Subject: Solar robot kit for next spring

Hello,

We sell science kits for children of eight and up, and one large toy chain takes most of them. It has asked for a solar powered transforming robot kit, built first as a scorpion that walks in the sun. With some added pieces it is to become a standing figure and a tank later; this order covers the scorpion. Plan for 200,000 a year.

In full sun it should walk at least 300 mm in a minute, roughly straight, on a table top or smooth paving. We want no batteries. Please use the sealed panel that we already buy: 30 x 24 x 2 mm, 1.2 V and 75 mA, which rates the toy at 1.2 V and 0.09 W. Claws, arms, tail and head should move by hand and stay where they are put, and the panel must tip towards the sun.

Standing ready to walk, it has to fit a display space 100 mm wide, 135 mm long and 90 mm high. It should weigh no more than 70 g. A child must be able to build it with one small screwdriver, without liquid glue or soldering, and with no push above 50 N. EN 71-1 and EN 62115 apply.

The chain reopens the price every autumn. We aim at 3.20 euro ex works without the box, and expect to give up about 3 % of that each year, so please leave nothing in it that the child won't notice.

Our plant has a toolroom, moulding machines, pad printing, ultrasonic welding and packing lines. Regular suppliers make die castings, springs, stampings, turned and headed parts, rubber goods, circuit boards, small motors, labels and cartons.

Regards,
Product manager, science kits

## Design

**What the sun gives and the walk takes**

The panel gives 1.2 V x 75 mA = 0.09 W. A coreless motor of 6 x 14 mm runs on it directly at 1.2 V and 30 mA, at 12,000 rpm. On the panel's full current it gives about 0.05 mN m.

I let cranks with a throw of 2.3 mm drive the legs. If the whole 70 g hung on one crank pin, it would take 0.69 N x 2.3 mm = 1.6 mN m. A throw of 3.5 mm would take 2.4 before any friction. Each half turn carries the body about 4.6 mm, so a turn gives about 9 mm. At 72 rpm, 300 mm in a minute needs 4.2 mm a turn, which leaves half for slip and play.

**One motor for four legs**

A motor on each side would steer, but nothing would keep the two sides half a turn apart, and the price has no room for a second motor. One steel output shaft therefore carries both crank wheels. Flats 0.3 mm deep, ground in one plane, key the output gear and the wheels, so a child can only fit the cranks opposed.

Hind legs on cranks of their own would need another shaft and more gears. Instead one lever on each side does both jobs. It turns on the crank pin, and its open slot slides on a roller 14.7 mm ahead of the output shaft. The front leg and the pincer hang on it. A pin 9.5 mm behind the crank pin rocks a fork at the shoulder, whose spur is the hind leg. The fork's slot slants by 32 degrees, which times each spur to bear with the front foot across from it.

The front foot stands 6.2 mm ahead of the crank pin, so it rises and falls by about 2.3 x (14.7 - 6.2) / 14.7 = 1.3 mm either way. That is enough for a table, but not for a rug. Rubber caps give the front feet their grip.

**Gearing 167 to one between two shafts**

Three stages would give 50 to one and about 0.05 x 50 x 0.68 = 1.7 mN m at stall, hardly more than the weight alone takes. Four give 36/8 x (40/12)^3 = 167 to one, 72 rpm, and 0.05 x 167 x 0.6 = 5 mN m. I expect peaks of about 2.6 mN m with friction, still to be tested. A worm at half the efficiency would stall at 2.5.

The motor lies along the body and drives a crown gear. The other gears have a module of 0.4 and run to and fro between two 2 mm shafts 10.4 mm apart, so two compound gears can be alike. At stall the last mesh carries 5 mN m / 8 mm = 0.6 N. Acetal runs dry on steel and suits these teeth.

The shafts sit in moulded holes, because ball bearings would cost money that no child notices. With 0.69 N at a foot, 18 mm outside the bearing, the output shaft sees about 20 MPa at its flat. The case also keeps fingers off the teeth.

**Poses that hold without springs**

Most hand-set joints are clips or ribbed sockets on moulded bars and pins. The clip's eye is 0.08 mm tight, its throat 0.36 mm under the bar, and a slit lets the jaws spring. A screw and spring washer at each joint would be adjustable, but dearer and slower to build. The tail is the worst case: about 14 g at 50 mm is 7 mN m at its root, against an estimated grip of 20.

The shoulder is different, since its angle sets the gait. A friction joint would drift when knocked. It clicks every 15 degrees on a springy pawl of the fork, and a pointer and a tick show the walking position. The elbow's ribs grip over only 0.6 mm, so that it slips before the shoulder clicks.

**A tail that folds back over the body**

The panel needs open sky, so it rides on the tail. If both links simply ran on rearward at 46 degrees, the robot would be about 140 mm long. The lower link leans back, a short ladder with two bars turns the corner, and the upper link leans forward again. The robot then stands about 90 mm wide, 118 long and 80 high. The tray turns on a bar at the upper link's end, which tips the panel.

**Forty-four moulded shapes that a thumb can close**

The shells, legs, links and wheels are injection-moulded ABS. Polypropylene would be cheaper, but it creeps, and press joins and friction hinges would slacken. Walls are mostly 1.2 mm with a degree of draft. Shells part along their seams, and clips are cut right through, so that only the two pincer bases need a side core.

A plain press fit would ask for close bores and a hard push. Pins slip into drafted sockets instead and crush three thin ribs by 0.08 mm on the diameter. I estimate 15 to 35 N a join.

At this volume the tools are worth sharing between sides. Wheel, lever, upper arm, forearm, toe and heel loop each serve left and right from one shape. The feet are moulded TPE and the shafts are headed from wire. Panel, motor and screws are bought, and the panel lies on two strips of adhesive foam.

**Two leads through four hinges**

Panel and motor come soldered together, so the child makes no electrical joint. The 0.6 mm leads run inside both links and pass round the hinge bars. They are wound on posts in the tray and on one in the left case half, with slack beside them. A pull on the tail then stops at a post and not at a solder joint.

**The order on the kitchen table**

The pinion goes on the motor, which drops through the tray before the panel is stuck down. Head and covers follow. The links close round the leads, and the tail clips together. The left case half comes to the finished tail and lies open for shafts, motor and gears. The right half closes it with two screws. Wheels, levers, forks and shoulders with their arms go on from outside, with a washer-head screw at each shoulder, then hands and pincers. For service, the two case screws come out after the outer parts.

**Check against the brief**

- 300 mm in a minute: to be tested, on smooth paving with its joints as well as on a table. It needs 4.2 mm a turn at 72 rpm; I expect about 8.
- Roughly straight: to be tested, with both shoulders on their marks. One click off on one side makes it curve.
- 1.2 V, 0.09 W, the given panel and no batteries: met.
- 100 x 135 x 90 mm: met ready to walk, at about 90 x 118 x 80.
- 70 g: estimated at 59 g, to be weighed.
- Poses that stay: to be tested, for wear as well.
- Panel tips to the sun: met fore and aft, as the tray's hinge has a range of about 128 degrees, all of it only with the upper link swung back. It doesn't tip sideways. For sun from the side, the robot must be turned, and whether that will do is still to be asked.
- One screwdriver, no liquid glue or soldering: met, with four cross-head screws.
- 50 N: to be tested; estimated at up to 35 N for a ribbed join. The push that opens a clip has yet to be worked out from its throat and jaws.
- EN 71-1 and EN 62115: to be tested.
- 3.20 euro, and about 3 % less each year: not costed. Pieces, labour and a share of the tools must be added up before release. One motor, plain bearings, moulded hinges and shared shapes serve it.
- 200,000 a year from next spring: not shown. It depends on cavities, cycle times and the toolroom's lead time for 44 shapes.
- Figure and tank: the pieces that they add are not designed yet. Hands and thighs share 2.6 mm bars so that they can change places.

Some weak spots stay open and have to be put to the buyer. Shade stops the robot at once. The right arm, the right pincer and the tail's upper link reach their full range only with the right shoulder one click back. With the tail folded right back, the body rocks onto its other spur; earlier stops in the tail's hinges would prevent that, but aren't in the model yet. Forty-four shapes are a heavy tooling bill in the first year.

design.py (build123d, millimetres) builds the pieces and their assembly, and ends with product, the parts list, where each made piece names the folder of its shop programs. Its other words: bodies: what moves as one, the first standing still; joins: how the copies of a body hold; joints: a tree, each at 0 in the pose drawn; holds_by: the pair that keeps a setting, or hand, or load; loops: pins that close a linkage; couples: gears, screws, belts and cables; followers: pushed along until they touch; cables: drawn only; order: each copy with the way it comes from, and how far; show: about six seconds of the product at work; limbs: a latch, tab or flap that bends as part of its piece; yearly: how many are made in a year; spec: the ratings, loads, sizes and flows of such a product; drives: what moves each axis; balances: it walks, flies, swims or balances. Part 1 of 2:

FILE: design.py
"""Solar three-form robot kit, built as the scorpion: x to its left, y rearward, z up.

A solar panel on the tail feeds one motor. Four gear stages turn two opposed cranks; each crank swings a lever that
carries a front leg and a pincer, and rocks a shoulder whose spur is the hind leg. All other joints are set by hand.
"""
import math
from functools import cache

from build123d import *


# ---- Mouldings
WALL, DRAFT, RIB_DRAFT = 1.2, 1, 0.6
PLAY, TIGHT = 0.2, 0.08  # on the diameter of a running fit, and of a clip or crush fit
SLIP, RIB_L = 0.04, 1  # a pin slips into its drafted socket and crushes three thin ribs over this length, so that a thumb closes it
BARB, SLIT, LEAD = 0.36, 1.6, 0.3  # a clip's throat under its bar, the slit that lets its jaws spring, and a pin's lead-in
BAR, PIN, SEAT = 3, 1.6, 2.9  # hinge bars, locating pins, and the length of a seat without draft
PLUG_D = 2.6  # the levers' pegs and the bars in hands and wrists are alike, so that hands and thighs can change places

# ---- Case, seen from its left: X rearward from the output shaft, Y up, Z outward from the seam
AXLE_Z = 21.4
# x, ridge, edge of the crown (z, y), top of the flank (z, y)
HOOD = [(-25, 12.2, 5, 12, 6.2, 11.3), (-23.3, 13.9, 6.6, 13.4, 9.2, 11.7), (-20, 16.1, 8, 15.1, 11.2, 12.9), (-15, 18.6, 8.6, 17.2, 11.6, 15.2),
        (-8, 20.5, 8.5, 19.1, 11.8, 16.7), (0, 20.9, 8.5, 19.3, 12, 16.8), (7.5, 20.3, 8.5, 18.7, 11.9, 16.4), (14, 16.2, 8, 15.4, 11, 13.8)]
HOOD_FLOOR = 6.7
BELLY = [(-21, 11.2), (-22.2, 6.9), (-18.3, 1.7), (-18, -2.7), (-9, -9.3), (-2.3, -11), (5.7, -11), (8.2, -6.8), (20, -7.3), (24, 15.5), (-4, 15.5)]
CHEST = [(13.3, 4), (13.9, -7), (18, -11.7), (25.3, -11.3), (29.3, -7), (32.7, 4), (34.7, 15.7), (33.7, 19), (24.3, 20), (16.3, 10.7)]
RUMP = [(24, -11), (33, -8.7), (35.3, -1), (32.3, 5), (24, 5)]
BELLY_Z, CHEST_Z, RUMP_Z = 9.5, 13, 7
ARCH_R = 12.4
EYE = [(29.8, 17), (34.2, 15.5), (36, 23.2), (30.3, 25)]
EYE_WINDOW = [(31.5, 20.2), (33.8, 19.8), (34.4, 22.4), (31.6, 23.2)]
EYE_Z = (7.7, 9.7)
CREST = [(-15, 18.2), (-10.8, 19.4), (-10.8, 21.3), (-12, 21.3), (-12.2, 22.8), (-14.8, 22.8)]
HOOD_PIP = [(-5, 18.6), (-2.4, 18.6), (-2.4, 20.2), (-5, 20.2)]
SIDE_PEG, SIDE_PEG_Z = (-6.3, 14.8), 19.6
GUIDE = (-14.7, 1.5)  # the boss of the lever's roller
SHOULDER, SHOULDER_D = (27.3, -0.3), 4.6
TAIL_ROOT = (21.5, 14.7)
TAIL_GAP = [(15.2, 12.3), (40, 12.3), (40, 30), (15.2, 30)]
YOKE_PEG_Y, YOKE_PEG_Z, YOKE_PEG_D, YOKE_X = 7.3, 7.3, 3.2, 36.3  # two pegs at the rear
CASE_SCREWS = [(-15.2, 11.6), (12.2, -2.7)]
DETENTS = [(-18.2, 9.6), (-12.2, 13.6)]
CASE_PINS = [(-11.7, -4.3), (31.4, 10.2)]
ROLLER, ROLLER_D, ROLLER_W = (21.4, -8.3), 8.3, 5.6  # a loose roller under the chest, clear of the floor in this form
SCREW_D, CASE_SCREW_L, WASHER_SCREW_L = 2.2, 9.5, 6.5  # ISO 7049 ST2.2 tapping screws, each with two diameters of full thread in the plastic
PILOT_D, PILOT_DRAFT, SCREW_SEAT, WELL_D = 1.85, 0.8, 3, 4.8
LEAD_POST, LEAD_POST_Z = (30.2, -1.5), -2  # it stands in the left half and reaches past the seam; the leads are wound round it, so that a pull on the tail doesn't reach the motor's tags

# ---- Drive: 36/8 x (40/12)^3 = 167 to 1, so 12,000 rpm gives 72 steps a minute on each side
MODULE, SHIFT, BACKLASH = 0.4, 0.3, 0.07
MOTOR_TEETH, CROWN_TEETH, PINION_TEETH, WHEEL_TEETH = 8, 36, 12, 40
GEAR_FACE, COMPOUND_L, CROWN_L, HUB_L, JOURNAL_D = 1.2, 3.4, 7.4, 2.5, 4  # the output gear's hub ends in the right journal
SHAFT_D, SHAFT_L, IDLER_L, FLAT = 2, 25.2, 16, 0.3  # flats in one plane on both ends of the output shaft key the gear and both wheels
IDLER_ANGLE, MOTOR_ANGLE = 98, -13
BORE = SHAFT_D + 0.12  # of the loose gears
CENTRES = MODULE * (PINION_TEETH + WHEEL_TEETH) / 2
IDLER = (CENTRES * math.cos(math.radians(IDLER_ANGLE)), CENTRES * math.sin(math.radians(IDLER_ANGLE)))
CROWN_Z, SECOND_Z, THIRD_Z, OUTPUT_Z, MOTOR_Z = 6.3, 0.5, -1.3, -3.1, 3  # the gears' backs and the motor's axis
MOTOR_D, MOTOR_L, MOTOR_SHAFT, MOTOR_R = 6, 14, 0.8, 10.8  # a 0614 can, its face so far from the idler shaft
PINION_R, PINION_L, PINION_FLOOR = 5.8, 3.4, 0.8  # the motor's shaft stops on the floor of the pinion's hole
CRADLE, CRADLE_WINDOW = (16.5, 22.5), (14, 26.8)  # along the motor's axis
WHEEL_D, WHEEL_W, WHEEL_Z, HUB_W, THROW, CRANK_D = 23.6, 3, 9.8, 3.6, 2.3, 3.6  # hub and crank pin
HUB_D, HUB_Z = 4.4, 8  # the wheel's hub reaches into a well in the case

# ---- Walking linkage
LEVER_Z, LEVER_T, LEVER_HUB, LEVER_ARM, LEVER_PIN = 13.6, 1.8, 7.5, 9.5, 2.8  # the lever lies behind the pincer
LEVER = [(-18.3, -3), (-15, -5.2), (-6, -5.7), (2, -5.5), (LEVER_ARM, -3.7), (LEVER_ARM, 3.7), (2, 5.5), (-6, 5.7), (-15, 5.2), (-18.3, 3)]
GUIDE_D, GUIDE_PIN, GUIDE_PIN_L, ROLLER_L = 4.2, 2.2, 7, 3.1  # the pin stops on the floor of its hole and leaves the roller free
LEG_PEG_Y = 3.5
FORK = [(1.2, -6), (-11, -6.7), (-12.5, -8), (-15.2, -8), (-21.2, -3.6), (-21.9, -2.1), (-19.4, 2.6), (-16, 3.4), (-3, 6.3), (0, 6.8)]
HOOK = [(-1.6, 5), (-1.6, 7.7), (-5.7, 7.7), (-5.2, 11), (-2, 13), (1.7, 12.7), (1.7, 5)]
FORK_Z, FORK_T, FORK_R, FORK_WEB = 15.7, 1.8, 6.8, 1.2  # the fork lies behind the shoulder
FORK_SLANT, FORK_SLOT = -32, 8  # its slot, and how far that reaches past the lever's pin: the slant times each spur to bear with the front foot across from it
COLLAR_D, NOTCHES, NOTCH, HUB_T = 8.4, 24, 0.4, 3.1  # the shoulder's notched collar, which clicks every 15 degrees
NOTCH_FLANK = 40
PAWL_L, PAWL_Y, PAWL_SLIT, PAWL_SET = 8, -4.5, 1, 0.05  # the fork's springy lower edge, whose tooth presses into a notch
DISC_Z, DISC_R, DISC_AT, DISC_RIM, DISC_TOP, DISC_FLOOR = 17.7, 10, (5.6, 6.6), 10.6, 13, 2
WEB_R = COLLAR_D / 2 + WALL  # the fork's web, on which the collar sits
BOSS_FOOT, BOSS_END = FORK_Z - FORK_WEB - PLAY / 2, DISC_Z + HUB_T + PLAY / 2  # fork and shoulder run between these, too close for the fork to tip off the lever's pin
SLOT_W, SLOT_TILT, SLOT_BAR = 4.2, -10, 1.5
DRUM_CORNER = (-2.6, 4.5)  # where hub, slot and rim meet, the drum is left solid: too narrow for a core
SPUR = [(-5.2, -2), (-3.9, -6.5), (-4.9, -14.5), (-0.5, -14.5), (6.2, -2)]
SPUR_TIP, SPUR_END, SPUR_Z = [(-4.6, -12.5), (-5.4, -20.1), (-3.6, -20.5), (0.1, -12.5)], (-4.5, -20.2), (2.2, 4.6)
HAND = [(-8.3, -13.8), (-4.1, -13.8), (-3.2, -8), (-0.8, -6.1), (2.3, -6.1), (2.3, 6.1), (-1.8, 6.3), (-1.2, 8), (1.6, 7.4), (2.3, 8.6), (-3, 10.8), (-11.4, 8.3),
        (-11.4, -0.5), (-11, -6.5), (-9, -11.8)]
HAND_RECESS = [(-9.6, 0.4), (-9.3, -6.2), (-7.6, -10.8), (-5.4, -10.8), (-4.8, -7), (-4.8, 0.4)]
HAND_Z, HAND_T, HAND_SET = 25.6, 4, 6
HAND_RELIEF = 3.3  # the slits between its fingers
FOOT_X, FOOT_D, FOOT_H, FOOT_PEG = -6.2, 6.4, 7.3, 3.4
HIP = (-9.5, 4.2)  # the bar that the pincer turns on

# ---- Arms
ARM = [(6.6, -2.6), (6.6, 2.4), (2, 3.6), (-5, 3.6), (-10, 1.8), (-18.8, 1.8), (-18.8, -1.8), (-5, -1.8), (-2, -3)]
ARM_Z, ARM_L, ARM_T = 26.7, 17, 3.9
ARM_RELIEF, ELBOW_GRIP = 4.6, 0.6  # the slit of its clip, and the ribs at the elbow, which slip before the shoulder clicks
ELBOW_R, FOREARM_W, FOREARM_IN, FOREARM_OUT = 5.2, 9, 5, 4.3
ELBOW_ANGLE = -103
FOREARM_PINS = [(7.6, 0), (12, 0)]
WRIST = [(13.5, 4.3), (17, 3.4), (24.3, -1), (24.3, -3), (21, -4.6), (15.2, -4.6), (15.2, 0.2), (13.5, 0.2)]
WRIST_BAR = (20.5, -1.2)  # it takes a hand's clip in the humanoid

# ---- Pincers, seen from above: X outward, Y rearward, Z up from the seam
HIP_AT = (-3, 23)
CLAW = [(14.7, -6), (14.7, 15.5), (11.5, 18), (3, 18), (-9.3, 11.4), (-9.3, 7), (-6.7, 3.5), (-6.7, -3), (2, -9.8), (7, -8.6)]
CLAW_BROW = [(14.3, -5.7), (14.3, 14.3), (11, 16.4), (3.6, 16.2), (-4.6, 11), (-4.8, 7.2), (-4, 3.6), (-3.6, -2.2), (2.6, -9), (7, -8.2)]
CLAW_TOP = [(13, -4.6), (13, 12.6), (10.2, 14.4), (4.2, 14.2), (-2.4, 10), (-2.7, 7.2), (-2.4, 3.8), (-1.8, -1.4), (3.4, -7.8), (7, -7.2)]
CLAW_H, CLAW_DEPTH = (5.6, 9, 10), 4.4
SNOUT = [(6, -5), (-6.6, 2), (-6.6, -18.2), (1, -17.3), (6, -17.3)]
SNOUT_H = 6.6
FLANGE = [(-3, -17.6), (-3, 12), (-8.6, 11.2), (-12, 6.7), (-12, 3.5), (-13.6, 1), (-13.6, -13.6), (-11, -17.2), (-7.5, -18)]
FLANGE_H = 3.3
LOBE = [(4, -16), (12.4, -16), (15.4, -14), (16.2, -10.6), (13.6, -5), (4, -5)]
LOBE_H = (7.9, 3.6)
TAB = [(10, 13), (14.6, 13), (14.6, 21.3), (10, 21.3)]
TAB_H = (5.6, 3.8)
BADGE = [(13.8, 8.6), (15.2, 8.6), (15.2, 21.2), (13.8, 21.2)]
THIGH_POSTS, THIGH_PIN, THIGH_T, THIGH_RELIEF = [(-5.2, 9.9), (1.5, 13.5)], 2.4, 3.8, 3.8  # inside the pincer
THIGH = [(-7.2, 8), (-5, 7.2), (3.4, 11.8), (4.1, 14), (3.2, 15.7), (0.6, 17.8), (-0.6, 22.4), (-5.4, 22.4), (-7.6, 16), (-8.2, 10.4)]
VENTS, VENT_ANGLE = [(4, -1.2), (3.3, 3.5), (3, 8.1)], 38
STUD = (7.3, -5.4)
FLANK_RECESS = (0.5, 6, 2.3, 0.5)  # from, to, half height, depth
TOE_AT, TOE_ANGLE, TOE_L, TOE_R, TOE_PIP = (10.3, -12.8), -12, 18.7, 7.2, 2
TOE_BITE = 0.8  # how far each pip enters its ribbed socket, whose grip holds the pose
TOE_RAMP, LOBE_BEVEL = 30, 0.6  # a ramp on each pip's leading side rides up the lobe's bevel and spreads the toe as it is pushed on
TOE_PLAN = [(2.7, -1), (2.7, 1), (1, 2.6), (-7, 2), (-19, 0.4), (-19, -3), (-8.5, -4.8), (-3, -2.9), (1, -2.6)]
HEEL_AT, HEEL_BAR, HEEL_ANGLE = (-11.2, -11.2), 2.4, 0
HEEL_RELIEF, HEEL_JAW = 4.5, 2.5  # a second slit, so far from the bar, frees the clip's front jaw
HEEL = [(-2.4, 0), (-3.8, -11.5), (0, -18.7), (4, -16), (0.7, -10.3), (1.2, -3.5), (2.4, 0)]
PLATE = [(-13.6, -12.3), (14.6, -12.3), (14.6, 16.4), (13, 18), (3, 18), (-13.6, 8)]
PLATE_HINGE, PLATE_BAR, PLATE_RELIEF, PLATE_T = (-1, -13.4, -6), 2, 2.4, 1.2
PLATE_JAW = 1.95  # from the middle of the claw that holds the plate to its outside: thin, so that its short jaws spring

# ---- Tail
LINK_W, LINK_HALF, LINK_END = 6.6, 4.25, 2.5
LINK_RELIEF, ROOT_RELIEF = 4.3, 3.6  # the slits of the clips; the case closes on the stiffer one, which carries the whole tail
LINK_WEB, LINK_PIN, LINK_WAY = 7.4, (6.6, 1.7), 0.9  # the solid web behind a slit, the pin in it, and the depth of the leads' way
LOWER_L, LOWER_ANGLE, UPPER_L, UPPER_ANGLE = 16.6, 46, 23.2, 130
LADDER_PITCH, LADDER_L, LADDER_H = 8.4, 16.6, 6.2
# Tray and covers, seen from the left, about the tray's bar
TRAY = [(-24.9, 2.6), (-25, -2.7), (-18.7, -2.8), (-14.5, 2.2), (-7, 3), (3.8, -8), (14.6, -4.6), (25.3, 1.5), (25.1, 4.7), (22.6, 4.9), (17.3, 1.1), (7.8, 1.8), (-5.7, 5.3)]
TRAY_ROOM = [(-23.9, 12), (-23.7, -1.5), (-19.3, -1.6), (-15.1, 3.3), (-6.5, 4.2), (4.1, -6.6), (14.1, -3.5), (23.6, 1.9), (23.8, 12)]
COVER = [(-26.3, -2.7), (-25.1, -2.7), (-25, 2.7), (-5.7, 5.4), (7.8, 1.9), (17.3, 1.2), (21.9, 4.5), (21.8, 5.3), (7.7, 7.4), (-4.6, 8.7), (-26.1, 8.7)]
COVER_ROOM = [(-25.2, -4), (20.6, -4), (20.5, 4.3), (7.6, 6.2), (-4.5, 7.5), (-25, 7.5)]
TRAY_W, TRAY_GAP, TRAY_LEAN = 18.1, 10.3, 3
TRAY_CHEEK, TRAY_WINDOW, TRAY_GROOVES = (7.8, 0.6), (13.4, 15.2, -4.4, -2.2), (10.5, 14.5, 18.5)
TRAY_POST = (8.6, 2)  # each lead is wound round one, so that a pull on the tail doesn't reach the panel's pads
COVER_PLAN = [(TRAY_GAP, -28), (TRAY_W, -28), (TRAY_W, 24), (15.1, 24), (15.1, 3), (TRAY_GAP, -4)]
COVER_PINS = [(13.8, -13), (13.8, -6.4)]
COVER_POST = (15.4, 1)
PANEL, PANEL_AT, PANEL_TILT = (30, 24, 2), (9.1, 3.4), -7.5  # it faces the sky
FOAM, FOAM_X, SEAT_Y, SEAT_L = (4, 20, 1.5), 10.8, 12.6, 12
HEAD_AT, HEAD_PIN, HEAD_TILT = (-19.7, 7.5), 2.6, 2.5
# Head sections: distance from the seam, half width, top, bottom, corner cut
HEAD = [(0, 9.2, 6.2, -11, 2.4), (4, 8.3, 4.7, -10.8, 2.1), (8.3, 6.6, 1.6, -10.3, 1.2)]
FACE = [(0, 9.2, 6.2, -11, 2.4), (5, 8.4, 5.2, -10.7, 2.2), (9.8, 6.6, 2.8, -10.3, 1.6)]
HELMET_RECESS = [(3.2, 3, 5.2), (7.8, 3.4, 4.1)]  # distance from the seam, half width, floor
HEAD_PINS = [(x, y) for x in (-6.1, 6.1) for y in (2, -8)]
BARREL_Y, BARREL, BARREL_L, BARREL_OUT = -4.5, (8.4, 9.2), 19, 3
BARREL_EAR = 4.8  # its ears rub on two rails in the head
MUZZLE, MUZZLE_L = (5, 5.8), 20.5
YOKE = [(-17.3, 14.5), (-17.3, -2), (-12.5, -2), (-10, -3), (10, -3), (12.5, -2), (17.3, -2), (17.3, 14.5)]
YOKE_KNEE = [(2.4, [(15.6, 8), (12.6, -1), (15.6, -11), (17, -1)]), (5.6, [(15.6, 1.5), (14.8, -1), (15.6, -4), (16.3, -1)])]
YOKE_CORNER = [(3.6, [(7.5, 13.6), (16.4, 8.5), (16.4, 13.6)]), (5.4, [(13, 13.2), (16, 11.6), (16, 13.2)])]
YOKE_T, PRONG_X, PRONG_Y = 5, 15.6, -24.5  # behind the case
LEAD_D = 0.6

CUT, KEEP = Mode.SUBTRACT, Mode.INTERSECT


# ---- Features that many mouldings share
def turned(point, angle, about=(0, 0)):
    c, s = math.cos(math.radians(angle)), math.sin(math.radians(angle))
    return about[0] + c * point[0] - s * point[1], about[1] + s * point[0] + c * point[1]


def heading(a, b):
    return math.degrees(math.atan2(b[1] - a[1], b[0] - a[0]))


def lean(height, angle=DRAFT):
    return abs(height) * math.tan(math.radians(angle))


def box(x0, x1, y0, y1):
    return [(x0, y0), (x1, y0), (x1, y1), (x0, y1)]


def inset(outline, by):
    """The outline with each side moved in."""
    sides = list(zip(outline, outline[1:] + outline[:1]))
    way = math.copysign(1, sum(a[0] * b[1] - a[1] * b[0] for a, b in sides))
    normals = [turned((0, way), heading(a, b)) for a, b in sides]
    mitres = [(m[0] + n[0], m[1] + n[1], 1 + m[0] * n[0] + m[1] * n[1]) for m, n in zip(normals[-1:] + normals, normals)]
    return [(x + by * u / k, y + by * v / k) for (x, y), (u, v, k) in zip(outline, mitres)]


def ring(outline, z, corner=0):
    wire = Wire.make_polygon([(x, y, z) for x, y in outline])
    if not corner:
        return wire
    edges, ends = [], []
    for a, b, c in zip(outline[-1:] + outline, outline, outline[1:] + outline[:1]):
        a, b, c = Vector(*a, z), Vector(*b, z), Vector(*c, z)
        back = min(corner, (a - b).length * 0.4, (c - b).length * 0.4)
        ends.append((b + (a - b).normalized() * back, b + (c - b).normalized() * back, b - a))
    for (start, end, way), (following, _, _) in zip(ends, ends[1:] + ends[:1]):
        edges += [Edge.make_tangent_arc(start, way, end), Edge.make_line(end, following)]
    return Wire(edges)


def hull(levels, corner=0, ruled=True):
    """A loft through outlines, each given with its height."""
    return Solid.make_loft([ring(outline, z, corner) for z, outline in levels], ruled)


def slab(outline, z0, z1, bevel=0, wall=0, draft=DRAFT, corner=0):
    """A block that narrows from z0 to z1, its far edge bevelled. With wall: the room inside it, open at z0."""
    way = math.copysign(1, z1 - z0)
    top, bevel = z1 - way * wall, max(bevel - 0.6 * wall, 0)
    levels = [(z0 - way * bool(wall), wall - lean(bool(wall), draft)), (top - way * bevel, wall + lean(top - way * bevel - z0, draft))]
    levels += [(top, levels[1][1] + bevel)] * bool(bevel)
    return hull([(z, inset(outline, by)) for z, by in levels], corner)


def plate(outline, thickness, bevel=0):
    """A block that is drafted both ways from its middle."""
    steps = [(thickness / 2 - bevel, lean(thickness / 2))] + [(thickness / 2, lean(thickness / 2) + bevel)] * bool(bevel)
    return hull([(z, inset(outline, by)) for z, by in [(-z, by) for z, by in steps[::-1]] + [(0, 0)] + steps])


def across(outline, x0, x1):
    """A side view, drawn out from x0 to x1."""
    return Solid.extrude(Face(Wire.make_polygon([(x0, y, z) for y, z in outline])), (x1 - x0, 0, 0))


def post(at, d, z0, z1, draft=DRAFT):
    """A boss or core pin, d across at z0 and narrowing toward z1."""
    foot = Plane((*at, z0), x_dir=(1, 0, 0), z_dir=(0, 0, z1 - z0))
    return Solid.make_cone(d / 2, d / 2 - lean(z1 - z0, draft), abs(z1 - z0), foot) if draft else Solid.make_cylinder(d / 2, abs(z1 - z0), foot)


def lathe(profile, at, z0, z1):
    foot = Plane((*at, z0), x_dir=(1, 0, 0), z_dir=(0, 0, z1 - z0))
    return foot * Solid.revolve(Face(Wire.make_polygon([(r, 0, z) for r, z in profile])), 360, Axis.Z)


def peg(at, d, z0, z1):
    """A pin with a lead-in at z1."""
    high, lead = abs(z1 - z0), min(LEAD, d / 8)
    return lathe([(0, 0), (d / 2, 0), (d / 2, high - LEAD), (d / 2 - lead, high), (0, high)], at, z0, z1)


def socket(at, d, z0, z1, draft=0):
    """A hole with a lead-in at its mouth, z0."""
    high = abs(z1 - z0)
    return lathe([(0, 0), (d / 2 + LEAD / 2, 0), (d / 2, LEAD), (d / 2 - lean(high, draft), high), (0, high)], at, z0, z1)


def gripper(at, d, z0, z1, pin=None, grip=RIB_L):
    """A socket for a pin of d that enters so far. Three thin ribs without draft run down to z1, and the last of the pin's shank crushes them over grip."""
    deep, tip, foot = abs(z1 - z0), (d - TIGHT) / 2, d / 2 + PLAY
    start = deep - grip if pin is None else pin - LEAD - grip
    rib = [(tip, 0), (foot, tip - foot), (foot, foot - tip)]
    ribs = [slab([turned(p, angle, at) for p in rib], z0 + math.copysign(max(start, LEAD), z1 - z0), z1, draft=0) for angle in (90, 210, 330)]
    return socket(at, d + SLIP + 2 * lean(deep, RIB_DRAFT), z0, z1, RIB_DRAFT).cut(*ribs)


def shaft_flat(z0, z1):
    """What the output shaft's flat takes away."""
    return slab(box(-SHAFT_D, SHAFT_D, SHAFT_D / 2 - FLAT, SHAFT_D), z0, z1, draft=0)


def keyed(z0, z1, grip):
    """A D-shaped socket for the output shaft, whose ribs press the shaft against the flat."""
    return gripper((0, 0), SHAFT_D, z0, z1, grip=grip).cut(shaft_flat(z0, z1))


def rod(start, way, d, length):
    return Solid.make_cylinder(d / 2, length, Plane(start, z_dir=way))


def slot(at, length, width, angle, z0, z1, draft=DRAFT):
    """An oblong, of these sizes at z0 and narrowing toward z1."""
    with BuildSketch(Plane((*at, z0), x_dir=(*turned((1, 0), angle), 0), z_dir=(0, 0, z1 - z0))) as oblong:
        SlotOverall(length, width)
    return Solid.extrude_taper(oblong.sketch.face(), (0, 0, z1 - z0), draft) if draft else Solid.extrude(oblong.sketch.face(), (0, 0, z1 - z0))


def clip(at, d, angle, reach, z0, z1, relief=0, slit=SLIT):
    """The eye of a friction hinge on a bar of d: tight on it, behind a throat that opens toward angle, and slit back to relief."""
    neck, flare = (d - BARB) / 2, lean(min(reach, d), 8)
    mouth = [turned(p, angle, at) for p in [(0, -neck), (d / 4, -neck), (reach, -neck - flare), (reach, neck + flare), (d / 4, neck), (0, neck)]]
    slits = [slot(turned((-relief / 2, 0), angle, at), relief, slit, angle, z0, z1, 0)] if relief else []
    return post(at, d - TIGHT, z0, z1, 0).fuse(slab(mouth, z0, z1, draft=0), *slits)


def other_hand(piece, about=Plane.XY):
    with BuildPart() as twin:
        mirror(piece, about)
    return twin.part


# ---- Case
def hood(wall=0):
    """The carapace, or with wall the room in it."""
    sections = []
    for k, (x, ridge, crown_z, crown_y, flank_z, flank_y) in enumerate(HOOD):
        end = k in (0, len(HOOD) - 1)
        x, down = x - math.copysign(wall, x) * (1 if end else 0.5 * (k == 1)), wall * (0.6 if k == 0 else 1.15)
        floor, sag = HOOD_FLOOR + wall, ridge - crown_y
        x_at = lambda z: x - z * math.copysign(lean(1, 2), x)
        corners = [(floor, -1), (floor + lean(flank_z, 2), flank_z - wall), (flank_y - down / 2, flank_z - wall), (crown_y - down, crown_z - wall / 3), (ridge - down + 0.04, -1)]
        a, b, c, d, e = [Vector(x_at(z), y, z) for y, z in corners]
        middle = Vector(x_at(crown_z / 2), ridge - down - 0.36 * sag, crown_z / 2)
        sections.append(Wire([Edge.make_line(a, b), Edge.make_line(b, c), Edge.make_line(c, d), Edge.make_three_point_arc(d, middle, e), Edge.make_line(e, a)]))
    return Solid.make_loft(sections)


def wheel_arch(wall=0):
    with BuildSketch(Plane.XY.offset(BELLY_Z - wall)) as arch:
        Circle(ARCH_R + wall)
        Polygon(*box(0, 18, 0, ARCH_R + wall), align=None)
    return Solid.extrude_taper(arch.sketch.face(), (0, 0, 6), -DRAFT)


def along_motor(x0, x1, y0, y1):
    return [turned(p, MOTOR_ANGLE, IDLER) for p in box(x0, x1, y0, y1)]


@cache
def case_half(left):
    """One half of the gearbox. The left one holds the motor and has the screws' seats; the right one takes their threads."""
    gap, can_r, rear_face = LINK_HALF + PLAY, MOTOR_D / 2, MOTOR_R + MOTOR_L
    axle, idler = (SECOND_Z + PLAY, CROWN_Z + PLAY / 4) if left else (HUB_L - OUTPUT_Z + PLAY, COMPOUND_L - THIRD_Z + PLAY)
    stop = LEVER_Z + ROLLER_L - GUIDE_PIN_L
    with BuildPart() as room:
        add(hood(WALL))
        add(wheel_arch(WALL), mode=CUT)
        add([slab(BELLY, 0, BELLY_Z, 2.4, WALL), slab(CHEST, 0, CHEST_Z, 1.6, WALL), slab(RUMP, 0, RUMP_Z, 1.5, WALL)])
        # Bosses and ribs that stand in the room
        add([post((0, 0), 7, CROWN_Z + 0.5 if left else axle, CHEST_Z, -DRAFT), post(IDLER, 4.4, idler, CHEST_Z, -DRAFT)], mode=CUT)
        add([post(at, WELL_D + 2, -1, CHEST_Z + 1, -DRAFT) for at in CASE_SCREWS], mode=CUT)
        add([post(at, 3.8, -1, CHEST_Z, -DRAFT) for at in CASE_PINS], mode=CUT)
        add([post(TAIL_ROOT, 4.2, gap, CHEST_Z + 1, -DRAFT), post(ROLLER, 4.4, ROLLER_W / 2 + PLAY, CHEST_Z + 1, -DRAFT)], mode=CUT)
        add(slab([turned(p, 25, CASE_SCREWS[0]) for p in box(-1.6, 1.6, 2, 7)], -1, CHEST_Z, draft=-RIB_DRAFT), mode=CUT)
        add(post(LEAD_POST, BAR, -1 if left else PLAY - LEAD_POST_Z, CHEST_Z, -DRAFT), mode=CUT)
        if left:
            add(post((0, 0), 4, axle, CHEST_Z, -RIB_DRAFT), mode=CUT)
            add(slab(along_motor(MOTOR_R - 0.6, rear_face + 0.6, -0.5, 0.5), MOTOR_Z + can_r, CHEST_Z, draft=-RIB_DRAFT), mode=CUT)
            add([slab(along_motor(x - 0.5, x + 0.5, -1.2, 1.2), MOTOR_Z + 1, CHEST_Z, draft=-RIB_DRAFT) for x in (MOTOR_R - 0.6, rear_face + 0.6)], mode=CUT)
            add([slab(along_motor(*CRADLE, side * (can_r - 0.35), side * (can_r + 1.05)), 0.5, CHEST_Z, draft=-RIB_DRAFT) for side in (-1, 1)], mode=CUT)
        else:
            add(slab(along_motor(MOTOR_R + 3, rear_face - 1, -0.5, 0.5), can_r - MOTOR_Z, CHEST_Z, draft=-RIB_DRAFT), mode=CUT)
    with BuildPart() as half:
        add(hood())
        add(wheel_arch(), mode=CUT)
        add([slab(BELLY, 0, BELLY_Z, 2.4), slab(CHEST, 0, CHEST_Z, 1.6), slab(RUMP, 0, RUMP_Z, 1.5)])
        split(bisect_by=Plane.XY)
        add(slab(TAIL_GAP, -1, gap), mode=CUT)
        # Pivots, pegs and the eye
        add([post(GUIDE, 5, 5.5, LEVER_Z - PLAY), post(TAIL_ROOT, 4.3, gap, BELLY_Z - 0.4)])
        add([post(SHOULDER, 6.5, 10.5, BOSS_FOOT), post(SHOULDER, SHOULDER_D, FORK_Z - FORK_WEB - 0.5, BOSS_END, RIB_DRAFT)])
        add(slab([turned(p, 0, SHOULDER) for p in box(0, WEB_R, -WALL / 2, WALL / 2)], RUMP_Z - 0.5, BOSS_FOOT, draft=RIB_DRAFT))  # a rib that backs the fork's web
        add([post(SIDE_PEG, 4, 11.2, 16), post(SIDE_PEG, 3.3, 15, SIDE_PEG_Z)])
        add([slab(EYE, *EYE_Z), slab(EYE, gap, EYE_Z[0], draft=0) & slab(box(29, 37, 15, 19.7), 0, CHEST_Z, draft=0), slab(CREST, 0, 1.4, 0.4), slab(HOOD_PIP, 3, 8.8, 0.4)])
        rear = Plane((33, YOKE_PEG_Y, YOKE_PEG_Z), x_dir=(0, 1, 0), z_dir=(1, 0, 0))
        add([rear * post((0, 0), 4.4, -0.5, YOKE_X - 33, 0), rear * peg((0, 0), YOKE_PEG_D, 0, YOKE_X - 33 + YOKE_T - 0.5)])
        add(room.part, mode=CUT)
        add([slab(EYE_WINDOW, EYE_Z[1], EYE_Z[0]), post(ROLLER, ROLLER_D + 0.9, 0, ROLLER_W / 2 + PLAY)], mode=CUT)
        add(slab(box(15, ROLLER[0] + ROLLER_D / 2 + 0.6, -14, ROLLER[1] - 0.5), 0, ROLLER_W / 2 + PLAY), mode=CUT)
        add([post(TAIL_ROOT, BAR, gap - SEAT, gap + 1, 0), post(TAIL_ROOT, BAR, gap - SEAT, 0, 3), post(ROLLER, BAR, ROLLER_W / 2 + 1, 0)])
        # Holes
        add([socket((0, 0), (SHAFT_D if left else JOURNAL_D) + PLAY, axle, BELLY_Z), socket((0, 0), HUB_D + 2.5 * PLAY, BELLY_Z, HUB_Z - PLAY)], mode=CUT)
        add([socket(IDLER, SHAFT_D + PLAY / 4, idler, IDLER_L / 2 + PLAY / 2), socket(SHOULDER, PILOT_D, BOSS_END, 11, PILOT_DRAFT)], mode=CUT)
        add([gripper(GUIDE, GUIDE_PIN, LEVER_Z - PLAY, stop, LEVER_Z - PLAY - stop, 2.5), post(GUIDE, 2.6, 4, stop - WALL)], mode=CUT)
        add([post(SIDE_PEG, 1.4, SIDE_PEG_Z, SIDE_PEG_Z - 3.5), *[post(at, 1, 12.5, 11, 0) for at in DETENTS]], mode=CUT)
        floor = SCREW_SEAT if left else CASE_SCREW_L - SCREW_SEAT + 0.5
        add([post(at, WELL_D - 0.2, floor, CHEST_Z + 1, -DRAFT) for at in CASE_SCREWS], mode=CUT)
        # Two windows in each flank; the left ones let the mould form the hooks of the motor's cradle
        add([slab(along_motor(*CRADLE_WINDOW, side * 1.7, side * (can_r - 0.02)), MOTOR_Z, CHEST_Z + 1, draft=-RIB_DRAFT) for side in (-1, 1)], mode=CUT)
        if left:
            add([socket(at, SCREW_D + PLAY, 0, floor) for at in CASE_SCREWS] + [gripper(at, PIN, 0, 3, 2.6) for at in CASE_PINS], mode=CUT)
            add(socket((0, 0), SHAFT_D + 2 * PLAY, axle, HUB_Z - PLAY - SEAT, RIB_DRAFT), mode=CUT)
            add(peg(LEAD_POST, BAR, 0, LEAD_POST_Z))
            add(rod((*turned((CRADLE[0] - 1, 0), MOTOR_ANGLE, IDLER), MOTOR_Z), (*turned((1, 0), MOTOR_ANGLE), 0), MOTOR_D - TIGHT / 4, CRADLE[1] - CRADLE[0] + 2), mode=CUT)
        else:
            add([socket(at, PILOT_D, 0, floor, PILOT_DRAFT) for at in CASE_SCREWS], mode=CUT)
            add([peg(at, PIN, 0, -2.6) for at in CASE_PINS])
    return half.part


def make_case_left():
    return case_half(True)


def make_case_right():
    return other_hand(case_half(False))


def make_belly_roller():
    with BuildPart() as roller:
        add(lathe([(0, 0), (ROLLER_D / 2, 0), (ROLLER_D / 2 - lean(ROLLER_W), ROLLER_W - 0.4), (ROLLER_D / 2 - 0.5, ROLLER_W), (0, ROLLER_W)], (0, 0), 0, 1))
        add(socket((0, 0), BAR + PLAY, 0, ROLLER_W), mode=CUT)
    return roller.part


# ---- Drive
def gear(teeth, shift, addendum=1):
    """An involute outline of 20 degrees, with a tooth on +X."""
    pitch, angle = MODULE * teeth / 2, math.radians(20)
    base, root, tip = pitch * math.cos(angle), pitch + MODULE * (shift - 1.35), pitch + MODULE * (shift + addendum)
    involute = lambda r: math.tan(math.acos(base / r)) - math.acos(base / r)
    thick = MODULE * (math.pi / 2 + 2 * shift * math.tan(angle)) - BACKLASH
    half = lambda r: math.degrees(thick / (2 * pitch) + involute(pitch) - involute(max(r, base)))
    edges = []
    for k in range(teeth):
        at = lambda r, side, k=k: Vector(*turned((r, 0), 360 * k / teeth + side * half(r)))
        rising, falling = [at(r, -1) for r in (root, pitch, tip)], [at(r, 1) for r in (tip, pitch, root)]
        edges += [Edge.make_three_point_arc(*rising), Edge.make_line(rising[2], falling[0]), Edge.make_three_point_arc(*falling), Edge.make_line(falling[2], at(root, -1, k + 1))]
    return Face(Wire(edges))


def make_motor_pinion():
    with BuildPart() as pinion:
        extrude(gear(MOTOR_TEETH, SHIFT, 0.8), PINION_L)
        add(gripper((0, 0), MOTOR_SHAFT, PINION_L, PINION_FLOOR, grip=2), mode=CUT)
    return pinion.part


def make_crown_gear():
    line = CROWN_Z - MOTOR_Z - MODULE * (MOTOR_TEETH / 2 + SHIFT)
    root, tip, pitch = line - 1.25 * MODULE, line + 1.1 * MODULE, MODULE * CROWN_TEETH / 2
    half = lambda z: (MODULE * math.pi / 2 - 1.5 * BACKLASH) / 2 + (line - z) * math.tan(math.radians(20))
    with BuildPart() as crown:
        add(post((0, 0), 2 * pitch + 1.3, 0, root, 0))
        with PolarLocations(0, CROWN_TEETH):
            add(across([(-half(root), root), (half(root), root), (half(tip), tip), (-half(tip), tip)], pitch - 0.45, pitch + 0.6))
        extrude(gear(PINION_TEETH, SHIFT, 0.9), CROWN_L)
        add(socket((0, 0), BORE, 0, CROWN_L), mode=CUT)
    return crown.part


def make_compound_gear():
    with BuildPart() as compound:
        extrude(gear(WHEEL_TEETH, -SHIFT), GEAR_FACE)
        extrude(gear(PINION_TEETH, SHIFT, 0.9), COMPOUND_L)
        add(socket((0, 0), BORE, 0, COMPOUND_L), mode=CUT)
    return compound.part


def make_output_gear():
    """Slides along the shaft's long flat and stops at its end."""
    length = HUB_Z - PLAY + OUTPUT_Z
    with BuildPart() as output:
        extrude(gear(WHEEL_TEETH, -SHIFT), GEAR_FACE)
        add([post((0, 0), JOURNAL_D + 1.2, 0, HUB_L), peg((0, 0), JOURNAL_D, HUB_L, length)])
        add(keyed(0, length, 2.5), mode=CUT)
    return output.part


def shaft_profile(length):
    r, end = SHAFT_D / 2, length / 2
    return [(0, -end), (r - 0.2, -end), (r, LEAD - end), (r, end - LEAD), (r - 0.2, end), (0, end)]


def make_output_shaft():
    """Round where the left bearing and the loose gear run, with a flat at each end."""
    with BuildPart() as shaft:
        add(lathe(shaft_profile(SHAFT_L), (0, 0), 0, 1))
        add([shaft_flat(HUB_Z, SHAFT_L), shaft_flat(OUTPUT_Z, -SHAFT_L)], mode=CUT)
    return shaft.part


def make_idler_shaft():
    with BuildPart() as shaft:
        add(lathe(shaft_profile(IDLER_L), (0, 0), 0, 1))
    return shaft.part


def make_motor():
    """The can of a 0614 coreless motor, its face at Z = 0, with two solder tags at the rear."""
    with BuildPart() as motor:
        add(peg((0, 0), MOTOR_D, 0, MOTOR_L))
        add([slab(box(0.2, 1.2, y - 0.3, y + 0.3), MOTOR_L, MOTOR_L + 0.8, draft=0) for y in (-1.2, 1.2)])
        add(post((0, 0), MOTOR_SHAFT + 0.04, 0, 10, 0), mode=CUT)
    return motor.part


def make_motor_rotor():
    with BuildPart() as rotor:
        add(peg((0, 0), MOTOR_SHAFT, 9.9, PINION_R + PINION_FLOOR - MOTOR_R))
    return rotor.part


def make_crank_wheel():
    """Its flat is square to the crank pin, so the two wheels go on only half a turn apart."""
    r, tip = WHEEL_D / 2, LEVER_Z + LEVER_HUB - WHEEL_Z
    with BuildPart() as wheel:
        with BuildSketch():
            Circle(r - 0.4)
            with PolarLocations(r - 0.6, 24):
                Circle(0.6)
        extrude(amount=WHEEL_W)
        add(post((0, 0), WHEEL_D - 5, WHEEL_W, WHEEL_W - 1.2, 0), mode=CUT)
        with BuildSketch() as windows:
            Circle(r - 3.4)
            Circle(4.9, mode=CUT)
            for angle in (0, 90, 150, 210, 270):
                Rectangle(r, 2, rotation=angle, align=(Align.MIN, Align.CENTER), mode=CUT)
        extrude(amount=WHEEL_W, mode=CUT)
        add([peg((0, 0), HUB_D, 0, HUB_Z - WHEEL_Z), post((0, 0), HUB_D, 1, HUB_W, 0), post((THROW, 0), CRANK_D + 1.2, 1, HUB_W, 0)])
        add([post((THROW, 0), CRANK_D, HUB_W, tip), post((THROW, 0), CRANK_D + 2 * LEAD, HUB_W, HUB_W + LEAD, 45)])
        add([keyed(HUB_Z - WHEEL_Z, SHAFT_L / 2 - WHEEL_Z, SHAFT_L / 2 - HUB_Z), post((THROW, 0), 1.4, tip, tip - 4)], mode=CUT)
    return wheel.part


# ---- Walking linkage
def make_lever():
    reach = HAND_Z - HAND_T / 2 - LEVER_Z
    with BuildPart() as lever:
        with BuildSketch():
            Polygon(*LEVER, align=None)
            with Locations((LEVER_ARM, 0)):
                Circle(3.7)
            with Locations((-16, 0)):
                SlotOverall(20, GUIDE_D + PLAY, mode=CUT)
        extrude(amount=LEVER_T)
        add(slab(inset([(3, -5.2), (LEVER_ARM + 1.5, -3.3), (LEVER_ARM + 1.5, 3.3), (3, 5.2)], 1.1), 0, 0.6), mode=CUT)
        add(peg((LEVER_ARM, 0), LEVER_PIN, LEVER_T, FORK_Z + FORK_T - LEVER_Z))
        add(post((0, 0), CRANK_D + 2.2, LEVER_T, LEVER_HUB))
        for y in (-LEG_PEG_Y, LEG_PEG_Y):
            add([post((0, y), 3.8, LEVER_T, reach), peg((0, y), PLUG_D, reach, reach + HAND_T + LEAD)])
            add(post((0, y), 1.3, 0, 4.5), mode=CUT)
        add(socket((0, 0), CRANK_D + 0.7 * PLAY, 0, LEVER_HUB, DRAFT), mode=CUT)
    return lever.part


def make_guide_roller():
    """Runs in the lever's slot; its flange keeps the lever on the crank."""
    with BuildPart() as roller:
        add([post((0, 0), GUIDE_D + 1.6, 0, 1, 0), peg((0, 0), GUIDE_D, 1, ROLLER_L)])
        add(socket((0, 0), GUIDE_PIN + PLAY, 0, ROLLER_L), mode=CUT)
    return roller.part


def make_guide_pin():
    with BuildPart() as pin:
        add([peg((0, 0), 4.3, 0, 1.1), peg((0, 0), GUIDE_PIN, 0, -GUIDE_PIN_L)])
    return pin.part


@cache
def make_fork_left():
    """Rocks on the case's boss. The shoulder's collar lies in its bore, where the pawl holds it by a notch."""
    pin = tuple(p - s for p, s in zip(lever_pin(1), SHOULDER))
    tip, slope = NOTCH - COLLAR_D / 2 - 0.06 + PAWL_SET, math.tan(math.radians(NOTCH_FLANK))
    tooth = [(0.06 / slope, tip), (-0.06 / slope, tip), ((PAWL_Y - tip - 0.06) / slope, PAWL_Y), ((0.06 + tip - PAWL_Y) / slope, PAWL_Y)]
    with BuildPart() as fork:
        with BuildSketch():
            Circle(FORK_R)
            Polygon(*box(-FORK_R, FORK_R, -FORK_R, PAWL_Y + PAWL_SLIT), align=None, mode=CUT)
            Polygon(*[(FORK[0][0], 0), *FORK][::-1], align=None)
            Polygon(*HOOK[::-1], align=None)
            with Locations(pin):
                SlotOverall(2 * FORK_SLOT, LEVER_PIN + PLAY, rotation=FORK_SLANT, mode=CUT)
            with Locations((0, PAWL_Y + PAWL_SLIT / 2)):
                SlotOverall(2 * PAWL_L, PAWL_SLIT, mode=CUT)
            Circle(COLLAR_D / 2 + 0.02, mode=CUT)
            Polygon(*tooth, align=None)
        extrude(amount=FORK_T)
        with BuildSketch():
            Circle(WEB_R)
            Polygon(*box(-FORK_R, FORK_R, -FORK_R, PAWL_Y + PAWL_SLIT), align=None, mode=CUT)
        extrude(amount=-FORK_WEB)
        add([socket((0, 0), SHOULDER_D + PLAY, -FORK_WEB, 0), slot((-9, 0), 2.6, 0.6, 0, FORK_T, FORK_T - 0.3, 0)], mode=CUT)  # the tick marks the fast gait
    return fork.part


def make_fork_right():
    return other_hand(make_fork_left())


def crank_pin(side):
    """The left crank points forward and the right one rearward."""
    return -side * THROW, 0


def lever_angle(side):
    return heading(GUIDE, crank_pin(side))


def lever_pin(side):
    return turned((LEVER_ARM, 0), lever_angle(side), crank_pin(side))


def fork_angle(side):
    """How far a fork has rocked from where the left one stands; its slot passes beside its pivot."""
    beside = math.dist(lever_pin(1), SHOULDER) * math.sin(math.radians(FORK_SLANT - heading(lever_pin(1), SHOULDER)))
    return heading(lever_pin(side), SHOULDER) + math.degrees(math.asin(beside / math.dist(lever_pin(side), SHOULDER))) - FORK_SLANT


def along_slot(x0, x1, half):
    return [turned(p, SLOT_TILT, DISC_AT) for p in box(x0, x1, -half, half)]


def drum(wall=0):
    r, rim, top = DISC_R - wall, DISC_RIM - 0.6 * wall, DISC_TOP - wall
    with BuildSketch(Plane.XZ) as section:
        with BuildLine():
            Polyline((0, top), (0, -wall), (r, -wall), (r - lean(rim + wall, 1.5), rim))
            ThreePointArc((r - lean(rim + wall, 1.5), rim), (0.8 * r, top - 0.35 * (top - rim)), (0.45 * r, top))
            Line((0.45 * r, top), (0, top))
        make_face()
    return Solid.revolve(section.sketch.face(), 360, Axis.Z).translate((*DISC_AT, 0))


@cache
def make_shoulder_left():
    """A drum with a slot for the upper arm, and the spur that is the hind leg."""
    well, collar, wide = 6.8, FORK_Z - DISC_Z, NOTCH / math.tan(math.radians(NOTCH_FLANK))
    with BuildPart() as room:
        add(drum(WALL))
        add([post((0, 0), 10, -2, DISC_TOP, -DRAFT), post(DRUM_CORNER, 2, -2, DISC_TOP, 0)], mode=CUT)
        add(slab(along_slot(-12, 12, SLOT_W / 2 + WALL), -2, DISC_TOP, draft=-RIB_DRAFT), mode=CUT)
    with BuildPart() as shoulder:
        add([drum(), post(DISC_AT, 2 * DISC_R + 1, 0, DISC_FLOOR - 0.2), post((0, 0), 11.6, 0, HUB_T), slab(SPUR, 0, DISC_FLOOR + 0.8, 0.4)])
        add([slab(SPUR_TIP, *SPUR_Z, draft=0), post(SPUR_END, 2, *SPUR_Z, 0), slab([(-5, -1.4), (-5, 1.4), (-7.2, 0)], 0, WALL, draft=0)])
        add(room.part, mode=CUT)
        with BuildSketch():
            Circle(COLLAR_D / 2)
            with PolarLocations(COLLAR_D / 2, NOTCHES, -90):
                Polygon((-NOTCH, 0), (0, -wide), (0, wide), align=None, mode=CUT)
        extrude(amount=collar)
        add([post((0, 0), well, HUB_T, DISC_TOP + 1, -DRAFT), socket((0, 0), SHOULDER_D + PLAY, collar, HUB_T)], mode=CUT)
        add(slab(along_slot(-12, 8.5, SLOT_W / 2), DISC_FLOOR, DISC_TOP + 1, draft=-RIB_DRAFT), mode=CUT)
        add(slab(along_slot(-3, 8.5, SLOT_W / 2), DISC_FLOOR, -1, draft=0), mode=CUT)
        add(rod((*turned((SLOT_BAR, -2.6), SLOT_TILT, DISC_AT), ARM_Z - DISC_Z), (*turned((0, 1), SLOT_TILT), 0), BAR, 5.2))
    return shoulder.part


def make_shoulder_right():
    return other_hand(make_shoulder_left())


def cross_head(d, z0, high):
    """A pan head with its cross recess."""
    with BuildPart() as head:
        add(lathe([(0, 0), (d / 2, 0), (d / 2, 0.55 * high), (0.33 * d, high), (0, high)], (0, 0), z0, z0 + 1))
        add([hull([(z0 + high, box(-a, a, -b, b)), (z0 + 0.4, box(-0.3, 0.3, -0.3, 0.3))]) for a, b in ((1.1, 0.3), (0.3, 1.1))], mode=CUT)
    return head.part


def screw_shank(length):
    return lathe([(0, 0), (SCREW_D / 2, 0), (SCREW_D / 2, length - 1.8), (0.2, length), (0, length)], (0, 0), 0, -1)


def make_case_screw():
    with BuildPart() as screw:
        add([cross_head(4.2, 0, 1.8), screw_shank(CASE_SCREW_L)])
    return screw.part


def make_washer_screw():
    with BuildPart() as screw:
        add([cross_head(4, 0.5, 1.5), post((0, 0), 6.3, 0, 0.5, 0), screw_shank(WASHER_SCREW_L)])
    return screw.part


@cache
def make_hand_left():
    """The front leg: its fingers grip the lever's two pegs, and the pincer hangs on the bar at its wrist."""
    x, y = HIP
    with BuildPart() as hand:
        add(plate(HAND, HAND_T, 0.3))
        add(Plane((FOOT_X, -AXLE_Z, 0), z_dir=(0, 1, 0)) * peg((0, 0), FOOT_PEG, FOOT_H + 1, 1.8))
        add(slab(box(x - 4, x + 3.1, y - THIGH_T / 2 - PLAY, y + THIGH_T / 2 + PLAY), -HAND_T, HAND_T, draft=0), mode=CUT)
        add(rod((x, y - 2.5, 0), (0, 1, 0), PLUG_D, 5))
        add([clip(turned((0, side * LEG_PEG_Y), -HAND_SET), PLUG_D, -HAND_SET, 3.4, -HAND_T, HAND_T, HAND_RELIEF) for side in (-1, 1)], mode=CUT)
        add(slot((0, 0), 2 * HAND_RELIEF, 1.6, 0, -HAND_T, HAND_T, 0), mode=CUT)
        add([slab(HAND_RECESS, side * HAND_T / 2, side * 0.8, draft=5) for side in (-1, 1)], mode=CUT)
    return hand.part


def make_hand_right():
    return other_hand(make_hand_left())


def make_rubber_foot():
    r = FOOT_D / 2
    with BuildPart() as foot:
        with BuildSketch(Plane.XZ):
            with BuildLine():
                RadiusArc((0, 0), (r, r), -r)
                Polyline((r, r), (r + 0.05, FOOT_H - 0.8), (r + 0.2, FOOT_H - 0.6), (r + 0.2, FOOT_H), (0, FOOT_H), (0, 0))
            make_face()
        revolve()
        add(socket((0, 0), FOOT_PEG - 0.25, FOOT_H, 1.8), mode=CUT)
    return foot.part


# ---- Arms
def make_upper_arm():
    """Clips on the shoulder's bar; its peg stops it in the slot, and its cross pin is the elbow."""
    inward, outward = Plane.XZ, Plane((0, 0, 0), x_dir=(1, 0, 0), z_dir=(0, 1, 0))
    with BuildPart() as arm:
        add(plate(ARM, ARM_T))
        add(clip((0, 0), BAR, 0, 7, -ARM_T, ARM_T, ARM_RELIEF), mode=CUT)
        add(inward * peg((-7.5, 0), BAR, 0, ARM_Z - DISC_Z - DISC_FLOOR - 0.05))
        add([way * peg((-ARM_L, 0), BAR, 0, 3.9) for way in (inward, outward)])
    return arm.part


def forearm_half(depth):
    """The body of a forearm half and its cheek at the elbow; the seam is at Z = 0."""
    half = FOREARM_W / 2
    with BuildPart() as body:
        add([slab(box(4.6, 15, -half, half), 0, depth, 0.8), slab(box(0, 6, -half + 0.1, half - 0.1), 2, depth, 0.7)])
        add(lathe([(0, 0), (ELBOW_R, 0), (ELBOW_R - 0.05, 2.5), (ELBOW_R - 0.8, 3.2), (0, 3.2)], (0, 0), 2, 3))
        add([slab(box(5.8, 13.8, side * 1.9, side * (half - WALL)), 0, depth - WALL) for side in (-1, 1)], mode=CUT)
        add(gripper((0, 0), BAR, 2, 4.1, 1.9, ELBOW_GRIP), mode=CUT)
    return body.part

def make_forearm():
    half, gap = FOREARM_W / 2, (HAND_T + PLAY) / 2
    with BuildPart() as forearm:
        add(forearm_half(FOREARM_OUT))
        with BuildPart(mode=Mode.ADD):
            with BuildSketch(Plane.XZ):
                Polygon(*WRIST[::-1], align=None)
            extrude(amount=6, both=True)
            add(plate([(13, -half + 0.1), (16, -half - 0.4), (22, -half - 0.4), (25, -half + 1), (25, half - 1), (22, half + 0.4), (16, half + 0.4), (13, half - 0.1)], 12), mode=KEEP)
            add(hull([(z, inset(box(16.5, 26, -gap, gap), -lean(z))) for z in (-6, 0, 6)]), mode=CUT)
        add(rod((WRIST_BAR[0], -gap - 0.5, WRIST_BAR[1]), (0, 1, 0), PLUG_D, 2 * gap + 1))
        add([slot((11.5, 0), 6, 1.3, 0, FOREARM_OUT, FOREARM_OUT - 0.8), slot((2.8, 0), 2.4, 1.1, 0, 5.2, 4.6)], mode=CUT)
        add([peg(at, PIN, 0, -2.6) for at in FOREARM_PINS])
    return forearm.part


def make_forearm_plate():
    with BuildPart() as inner:
        add(forearm_half(FOREARM_IN))
        add(post((0, 0), 5, 5, 5.6, 10))
        add([slot((2, 0), 2.4, 1.1, 0, 5.7, 5.2, 0), *[gripper(at, PIN, 0, 3.2, 2.6) for at in FOREARM_PINS]], mode=CUT)
    return inner.part


# ---- Pincers
def claw_dome(wall=0):
    levels = zip((-bool(wall), *CLAW_H), (CLAW, inset(CLAW, lean(CLAW_H[0])), CLAW_BROW, CLAW_TOP), (0, 0.3, 0.75, 1), (1, 1, 0.9, 0.5))
    return hull([(z - wall * down, inset(outline, wall * within)) for z, outline, down, within in levels], 0 if wall else 1.5)


@cache
def pincer_shell(top):
    """The top or the base of a pincer, each drawn from the seam toward +Z."""
    k, thigh, flank = 0 if top else 1, THIGH_T / 2, CLAW[0][0]
    front, rear, high, deep = FLANK_RECESS
    blocks = lambda wall: [claw_dome(wall) if top else slab(CLAW, 0, CLAW_DEPTH, 0.4, wall, corner=0 if wall else 1.5),
                           slab(SNOUT, 0, SNOUT_H if top else LOBE_H[1] - 0.1, 2.4 if top else 0.4, wall), slab(FLANGE, 0, FLANGE_H, 0.3, wall),
                           slab(LOBE, 0, LOBE_H[k], LOBE_BEVEL, wall, corner=0 if wall else 1.5), slab(TAB, 0, TAB_H[k], 0.5, wall)]
    with BuildPart() as room:
        add(blocks(WALL))
        add([slab(box(4, 6, -14.6, -5), -1, 4.4 if top else 2.2), slab(box(6.4, 12.5, -7, -4), -1, LOBE_H[k] - WALL - 0.1)])
        add(post(HEEL_AT, 5.2, -2, 11, -DRAFT), mode=CUT)
        add([post(at, 4.4, thigh, 11, -DRAFT) for at in THIGH_POSTS], mode=CUT)
        add(slab(box(flank - deep - 1.1, flank, front - 1, rear + 1), -1, 11, draft=-RIB_DRAFT), mode=CUT)
    with BuildPart() as shell:
        add(blocks(0))
        add(hull([(0, BADGE), (TAB_H[k] - 2, inset(BADGE, 0.06)), (TAB_H[k] - 0.6, [(x, max(y, BADGE[0][1] + 1.5)) for x, y in inset(BADGE, 0.1)])]))
        if top:
            add(peg(STUD, 4.4, CLAW_H[2] - 0.8, CLAW_H[2] + 1.3))
        add(room.part, mode=CUT)
        # Openings at the seam: the toe's window, the socket in the snout, the thigh's way in, the heel's clip
        add(slab(box(7.2, 18, -18, -10.6 if top else -13), -1, LOBE_H[k] - WALL), mode=CUT)
        add(slab(box(-2.6, 3, -19, -15), -1, 2.4), mode=CUT)
        add([slab(inset(THIGH, -PLAY), -1, thigh, draft=0), slab(box(-10, -7, 10.2, 13), -1, thigh, draft=0)], mode=CUT)
        add(clip(HEEL_AT, HEEL_BAR, 180, 3.2, -1, FLANGE_H + 1, HEEL_RELIEF), mode=CUT)
        add(slot((HEEL_AT[0], HEEL_AT[1] - HEEL_JAW - 0.5), 2 * HEEL_RELIEF, 1, 0, -1, FLANGE_H + 1, 0), mode=CUT)
        add([slab(box(-15, -8, -17, -5), -1, 0.3, draft=0), slab(box(flank - deep, flank + 1, front, rear), -1, high)], mode=CUT)
        if top:
            add([post(TOE_AT, 4, LOBE_H[k] - 0.7, 0, RIB_DRAFT), peg(TOE_AT, 3.4, 0.5, -2.1)])
            add([gripper(at, PIN, thigh, 4.8, 4.6 - thigh, 1.6) for at in THIGH_POSTS], mode=CUT)
            add([slot(at, 8.6, 2.3, VENT_ANGLE, CLAW_H[2] + 0.5, 7.4) for at in VENTS], mode=CUT)
            add([post(STUD, 2.2, CLAW_H[2] + 1.5, CLAW_H[2]), gripper(TOE_AT, TOE_PIP, LOBE_H[k], LOBE_H[k] - WALL)], mode=CUT)
        else:
            add(post(TOE_AT, 5.5, LOBE_H[k] - 0.7, 0))
            add([peg(at, d, thigh + 0.5, end) for at in THIGH_POSTS for d, end in ((THIGH_PIN, -thigh + 0.1), (PIN, -4.6))])
            add([gripper(TOE_AT, 3.4, 0, LOBE_H[k] - WALL, 2.1), gripper(TOE_AT, TOE_PIP, LOBE_H[k], LOBE_H[k] - WALL)], mode=CUT)
            add([slot((4.5, y), 14, 3, 24, CLAW_DEPTH + 0.5, 2.6) for y in (-2.4, 2.8, 8)] + [slot((12.3, 13.4), 4, 1.2, 90, CLAW_DEPTH + 0.5, 2.6)], mode=CUT)
            x, y, z = PLATE_HINGE
            side_on = Plane((x, y, -z), x_dir=(0, 1, 0), z_dir=(1, 0, 0))
            add(slab(box(x - 2.5, x + 2.5, y - PLATE_JAW, y + PLATE_JAW), LOBE_H[k] - 0.6, 1.2 - z, draft=RIB_DRAFT))
            add(side_on * clip((0, 0), PLATE_BAR, 90, 1.4, -3, 3, PLATE_RELIEF), mode=CUT)
    return shell.part


def make_pincer_top_left():
    return pincer_shell(True)


def make_pincer_top_right():
    return other_hand(make_pincer_top_left(), Plane.YZ)


@cache
def make_pincer_base_left():
    return other_hand(pincer_shell(False))


def make_pincer_base_right():
    return other_hand(make_pincer_base_left(), Plane.YZ)


@cache
def make_thigh_left():
    """Drawn about the pincer's origin: two eyes on the pincer's posts, and a clip on the hand's bar."""
    with BuildPart() as thigh:
        add([plate(THIGH, THIGH_T), post(HIP_AT, 5.4, 0, THIGH_T / 2), post(HIP_AT, 5.4, 0, -THIGH_T / 2)])
        add(clip(HIP_AT, PLUG_D, 90, 3.2, -THIGH_T, THIGH_T, THIGH_RELIEF), mode=CUT)
        add([hole for at in THIGH_POSTS for hole in (gripper(at, THIGH_PIN, -THIGH_T / 2, 0), post(at, THIGH_PIN + SLIP, 0, THIGH_T, -RIB_DRAFT))], mode=CUT)
        add(post((-3.2, 16.8), 3, -THIGH_T, THIGH_T, 0), mode=CUT)
    return thigh.part


def make_thigh_right():
    return other_hand(make_thigh_left(), Plane.YZ)


def toe_outline(tip, half, z, rear):
    """A U that is closed by a straight side toward +X, with an elliptic nose."""
    nose = min(tip + 1.5 * half, rear - 0.5)
    curve = Edge.make_ellipse(nose - tip, half, Plane((nose, 0, z)), 90, 270)
    return Wire([curve, *Wire.make_polygon([curve @ 1, (rear, -half, z), (rear, half, z), curve @ 0], close=False).edges()])


def make_toe():
    """The outer jaw: a band round a dome, whose ends spring over the pincer and turn on two pips. X runs rearward, Z outward."""
    rail, edge = TOE_R - (sum(LOBE_H) - TIGHT) / 2, -6.8
    pip, run = sum(LOBE_H) / 2 - TOE_BITE, LEAD / math.tan(math.radians(TOE_RAMP))
    ramp = [(TOE_PIP / 2 - 2 * run, pip - LEAD), (TOE_PIP / 2 + run, pip - LEAD), (TOE_PIP / 2 + run, pip + 2 * LEAD)]
    with BuildPart() as toe:
        add(Solid.make_loft([toe_outline(-TOE_L + lean(z), TOE_R - lean(z), z, 4) for z in (-5, 0, 3)], True))
        with BuildSketch(Plane.XZ):
            Polygon(*TOE_PLAN, align=None)
        extrude(amount=10, both=True, mode=KEEP)
        add(Solid.make_loft([toe_outline(tip, half, z, edge) for z, tip, half in ((-0.4, -17.8, 6.6), (1.5, -17.3, 6.4), (1.9, -16.2, 5.6), (4.4, -13.2, 3.9), (5.2, -11.6, 3))], True))
        with BuildPart(mode=CUT):
            add(Solid.make_loft([toe_outline(tip, half, z, 6) for z, tip, half in ((-6, rail - TOE_L - 0.1, TOE_R - rail + 0.1), (-0.6, rail - TOE_L, TOE_R - rail))]))
            add(Solid.make_loft([toe_outline(tip, half, z, 6) for z, tip, half in ((-1, -16.6, 5.5), (0.6, -16, 5.1), (3.5, -12.5, 3.1), (4, -11.4, 2.6))], True))
            add(slab(box(edge, 6, rail - TOE_R, TOE_R - rail), -2, 7, draft=0))
        add(slot((edge, 0), 4, 2.2, 0, 6, 3), mode=CUT)
        add([Plane((0, 0, 0), z_dir=(0, side, 0)) * post((0, 0), TOE_PIP, TOE_R - 0.5, pip, 0) for side in (-1, 1)])
        add([slab([(x, side * y) for x, y in ramp], -TOE_PIP, TOE_PIP, draft=0) for side in (-1, 1)], mode=CUT)
    return toe.part


def make_heel():
    """The inner jaw: two rails, an end plate and the bar that clips in the pincer."""
    inner = FLANGE_H + PLAY / 2
    frame = lambda half, draft: Plane.YZ * slab(box(-20, 4, -half, half), -4.5, 4.5, draft=draft)
    with BuildPart() as heel:
        with BuildSketch():
            Polygon(*HEEL, align=None)
            Circle(2.5)
        extrude(amount=6, both=True)
        add(frame(inner + 1.55, RIB_DRAFT), mode=KEEP)
        with BuildPart(mode=CUT):
            add(frame(inner, -RIB_DRAFT))
            add(slab([turned(p, heading(*HEEL[2:4]), HEEL[2]) for p in box(-2, 7, -2, 1.8)], -6, 6, draft=0), mode=CUT)
        add(post((0, 0), HEEL_BAR, -inner - 0.5, inner + 0.5, 0))
    return heel.part
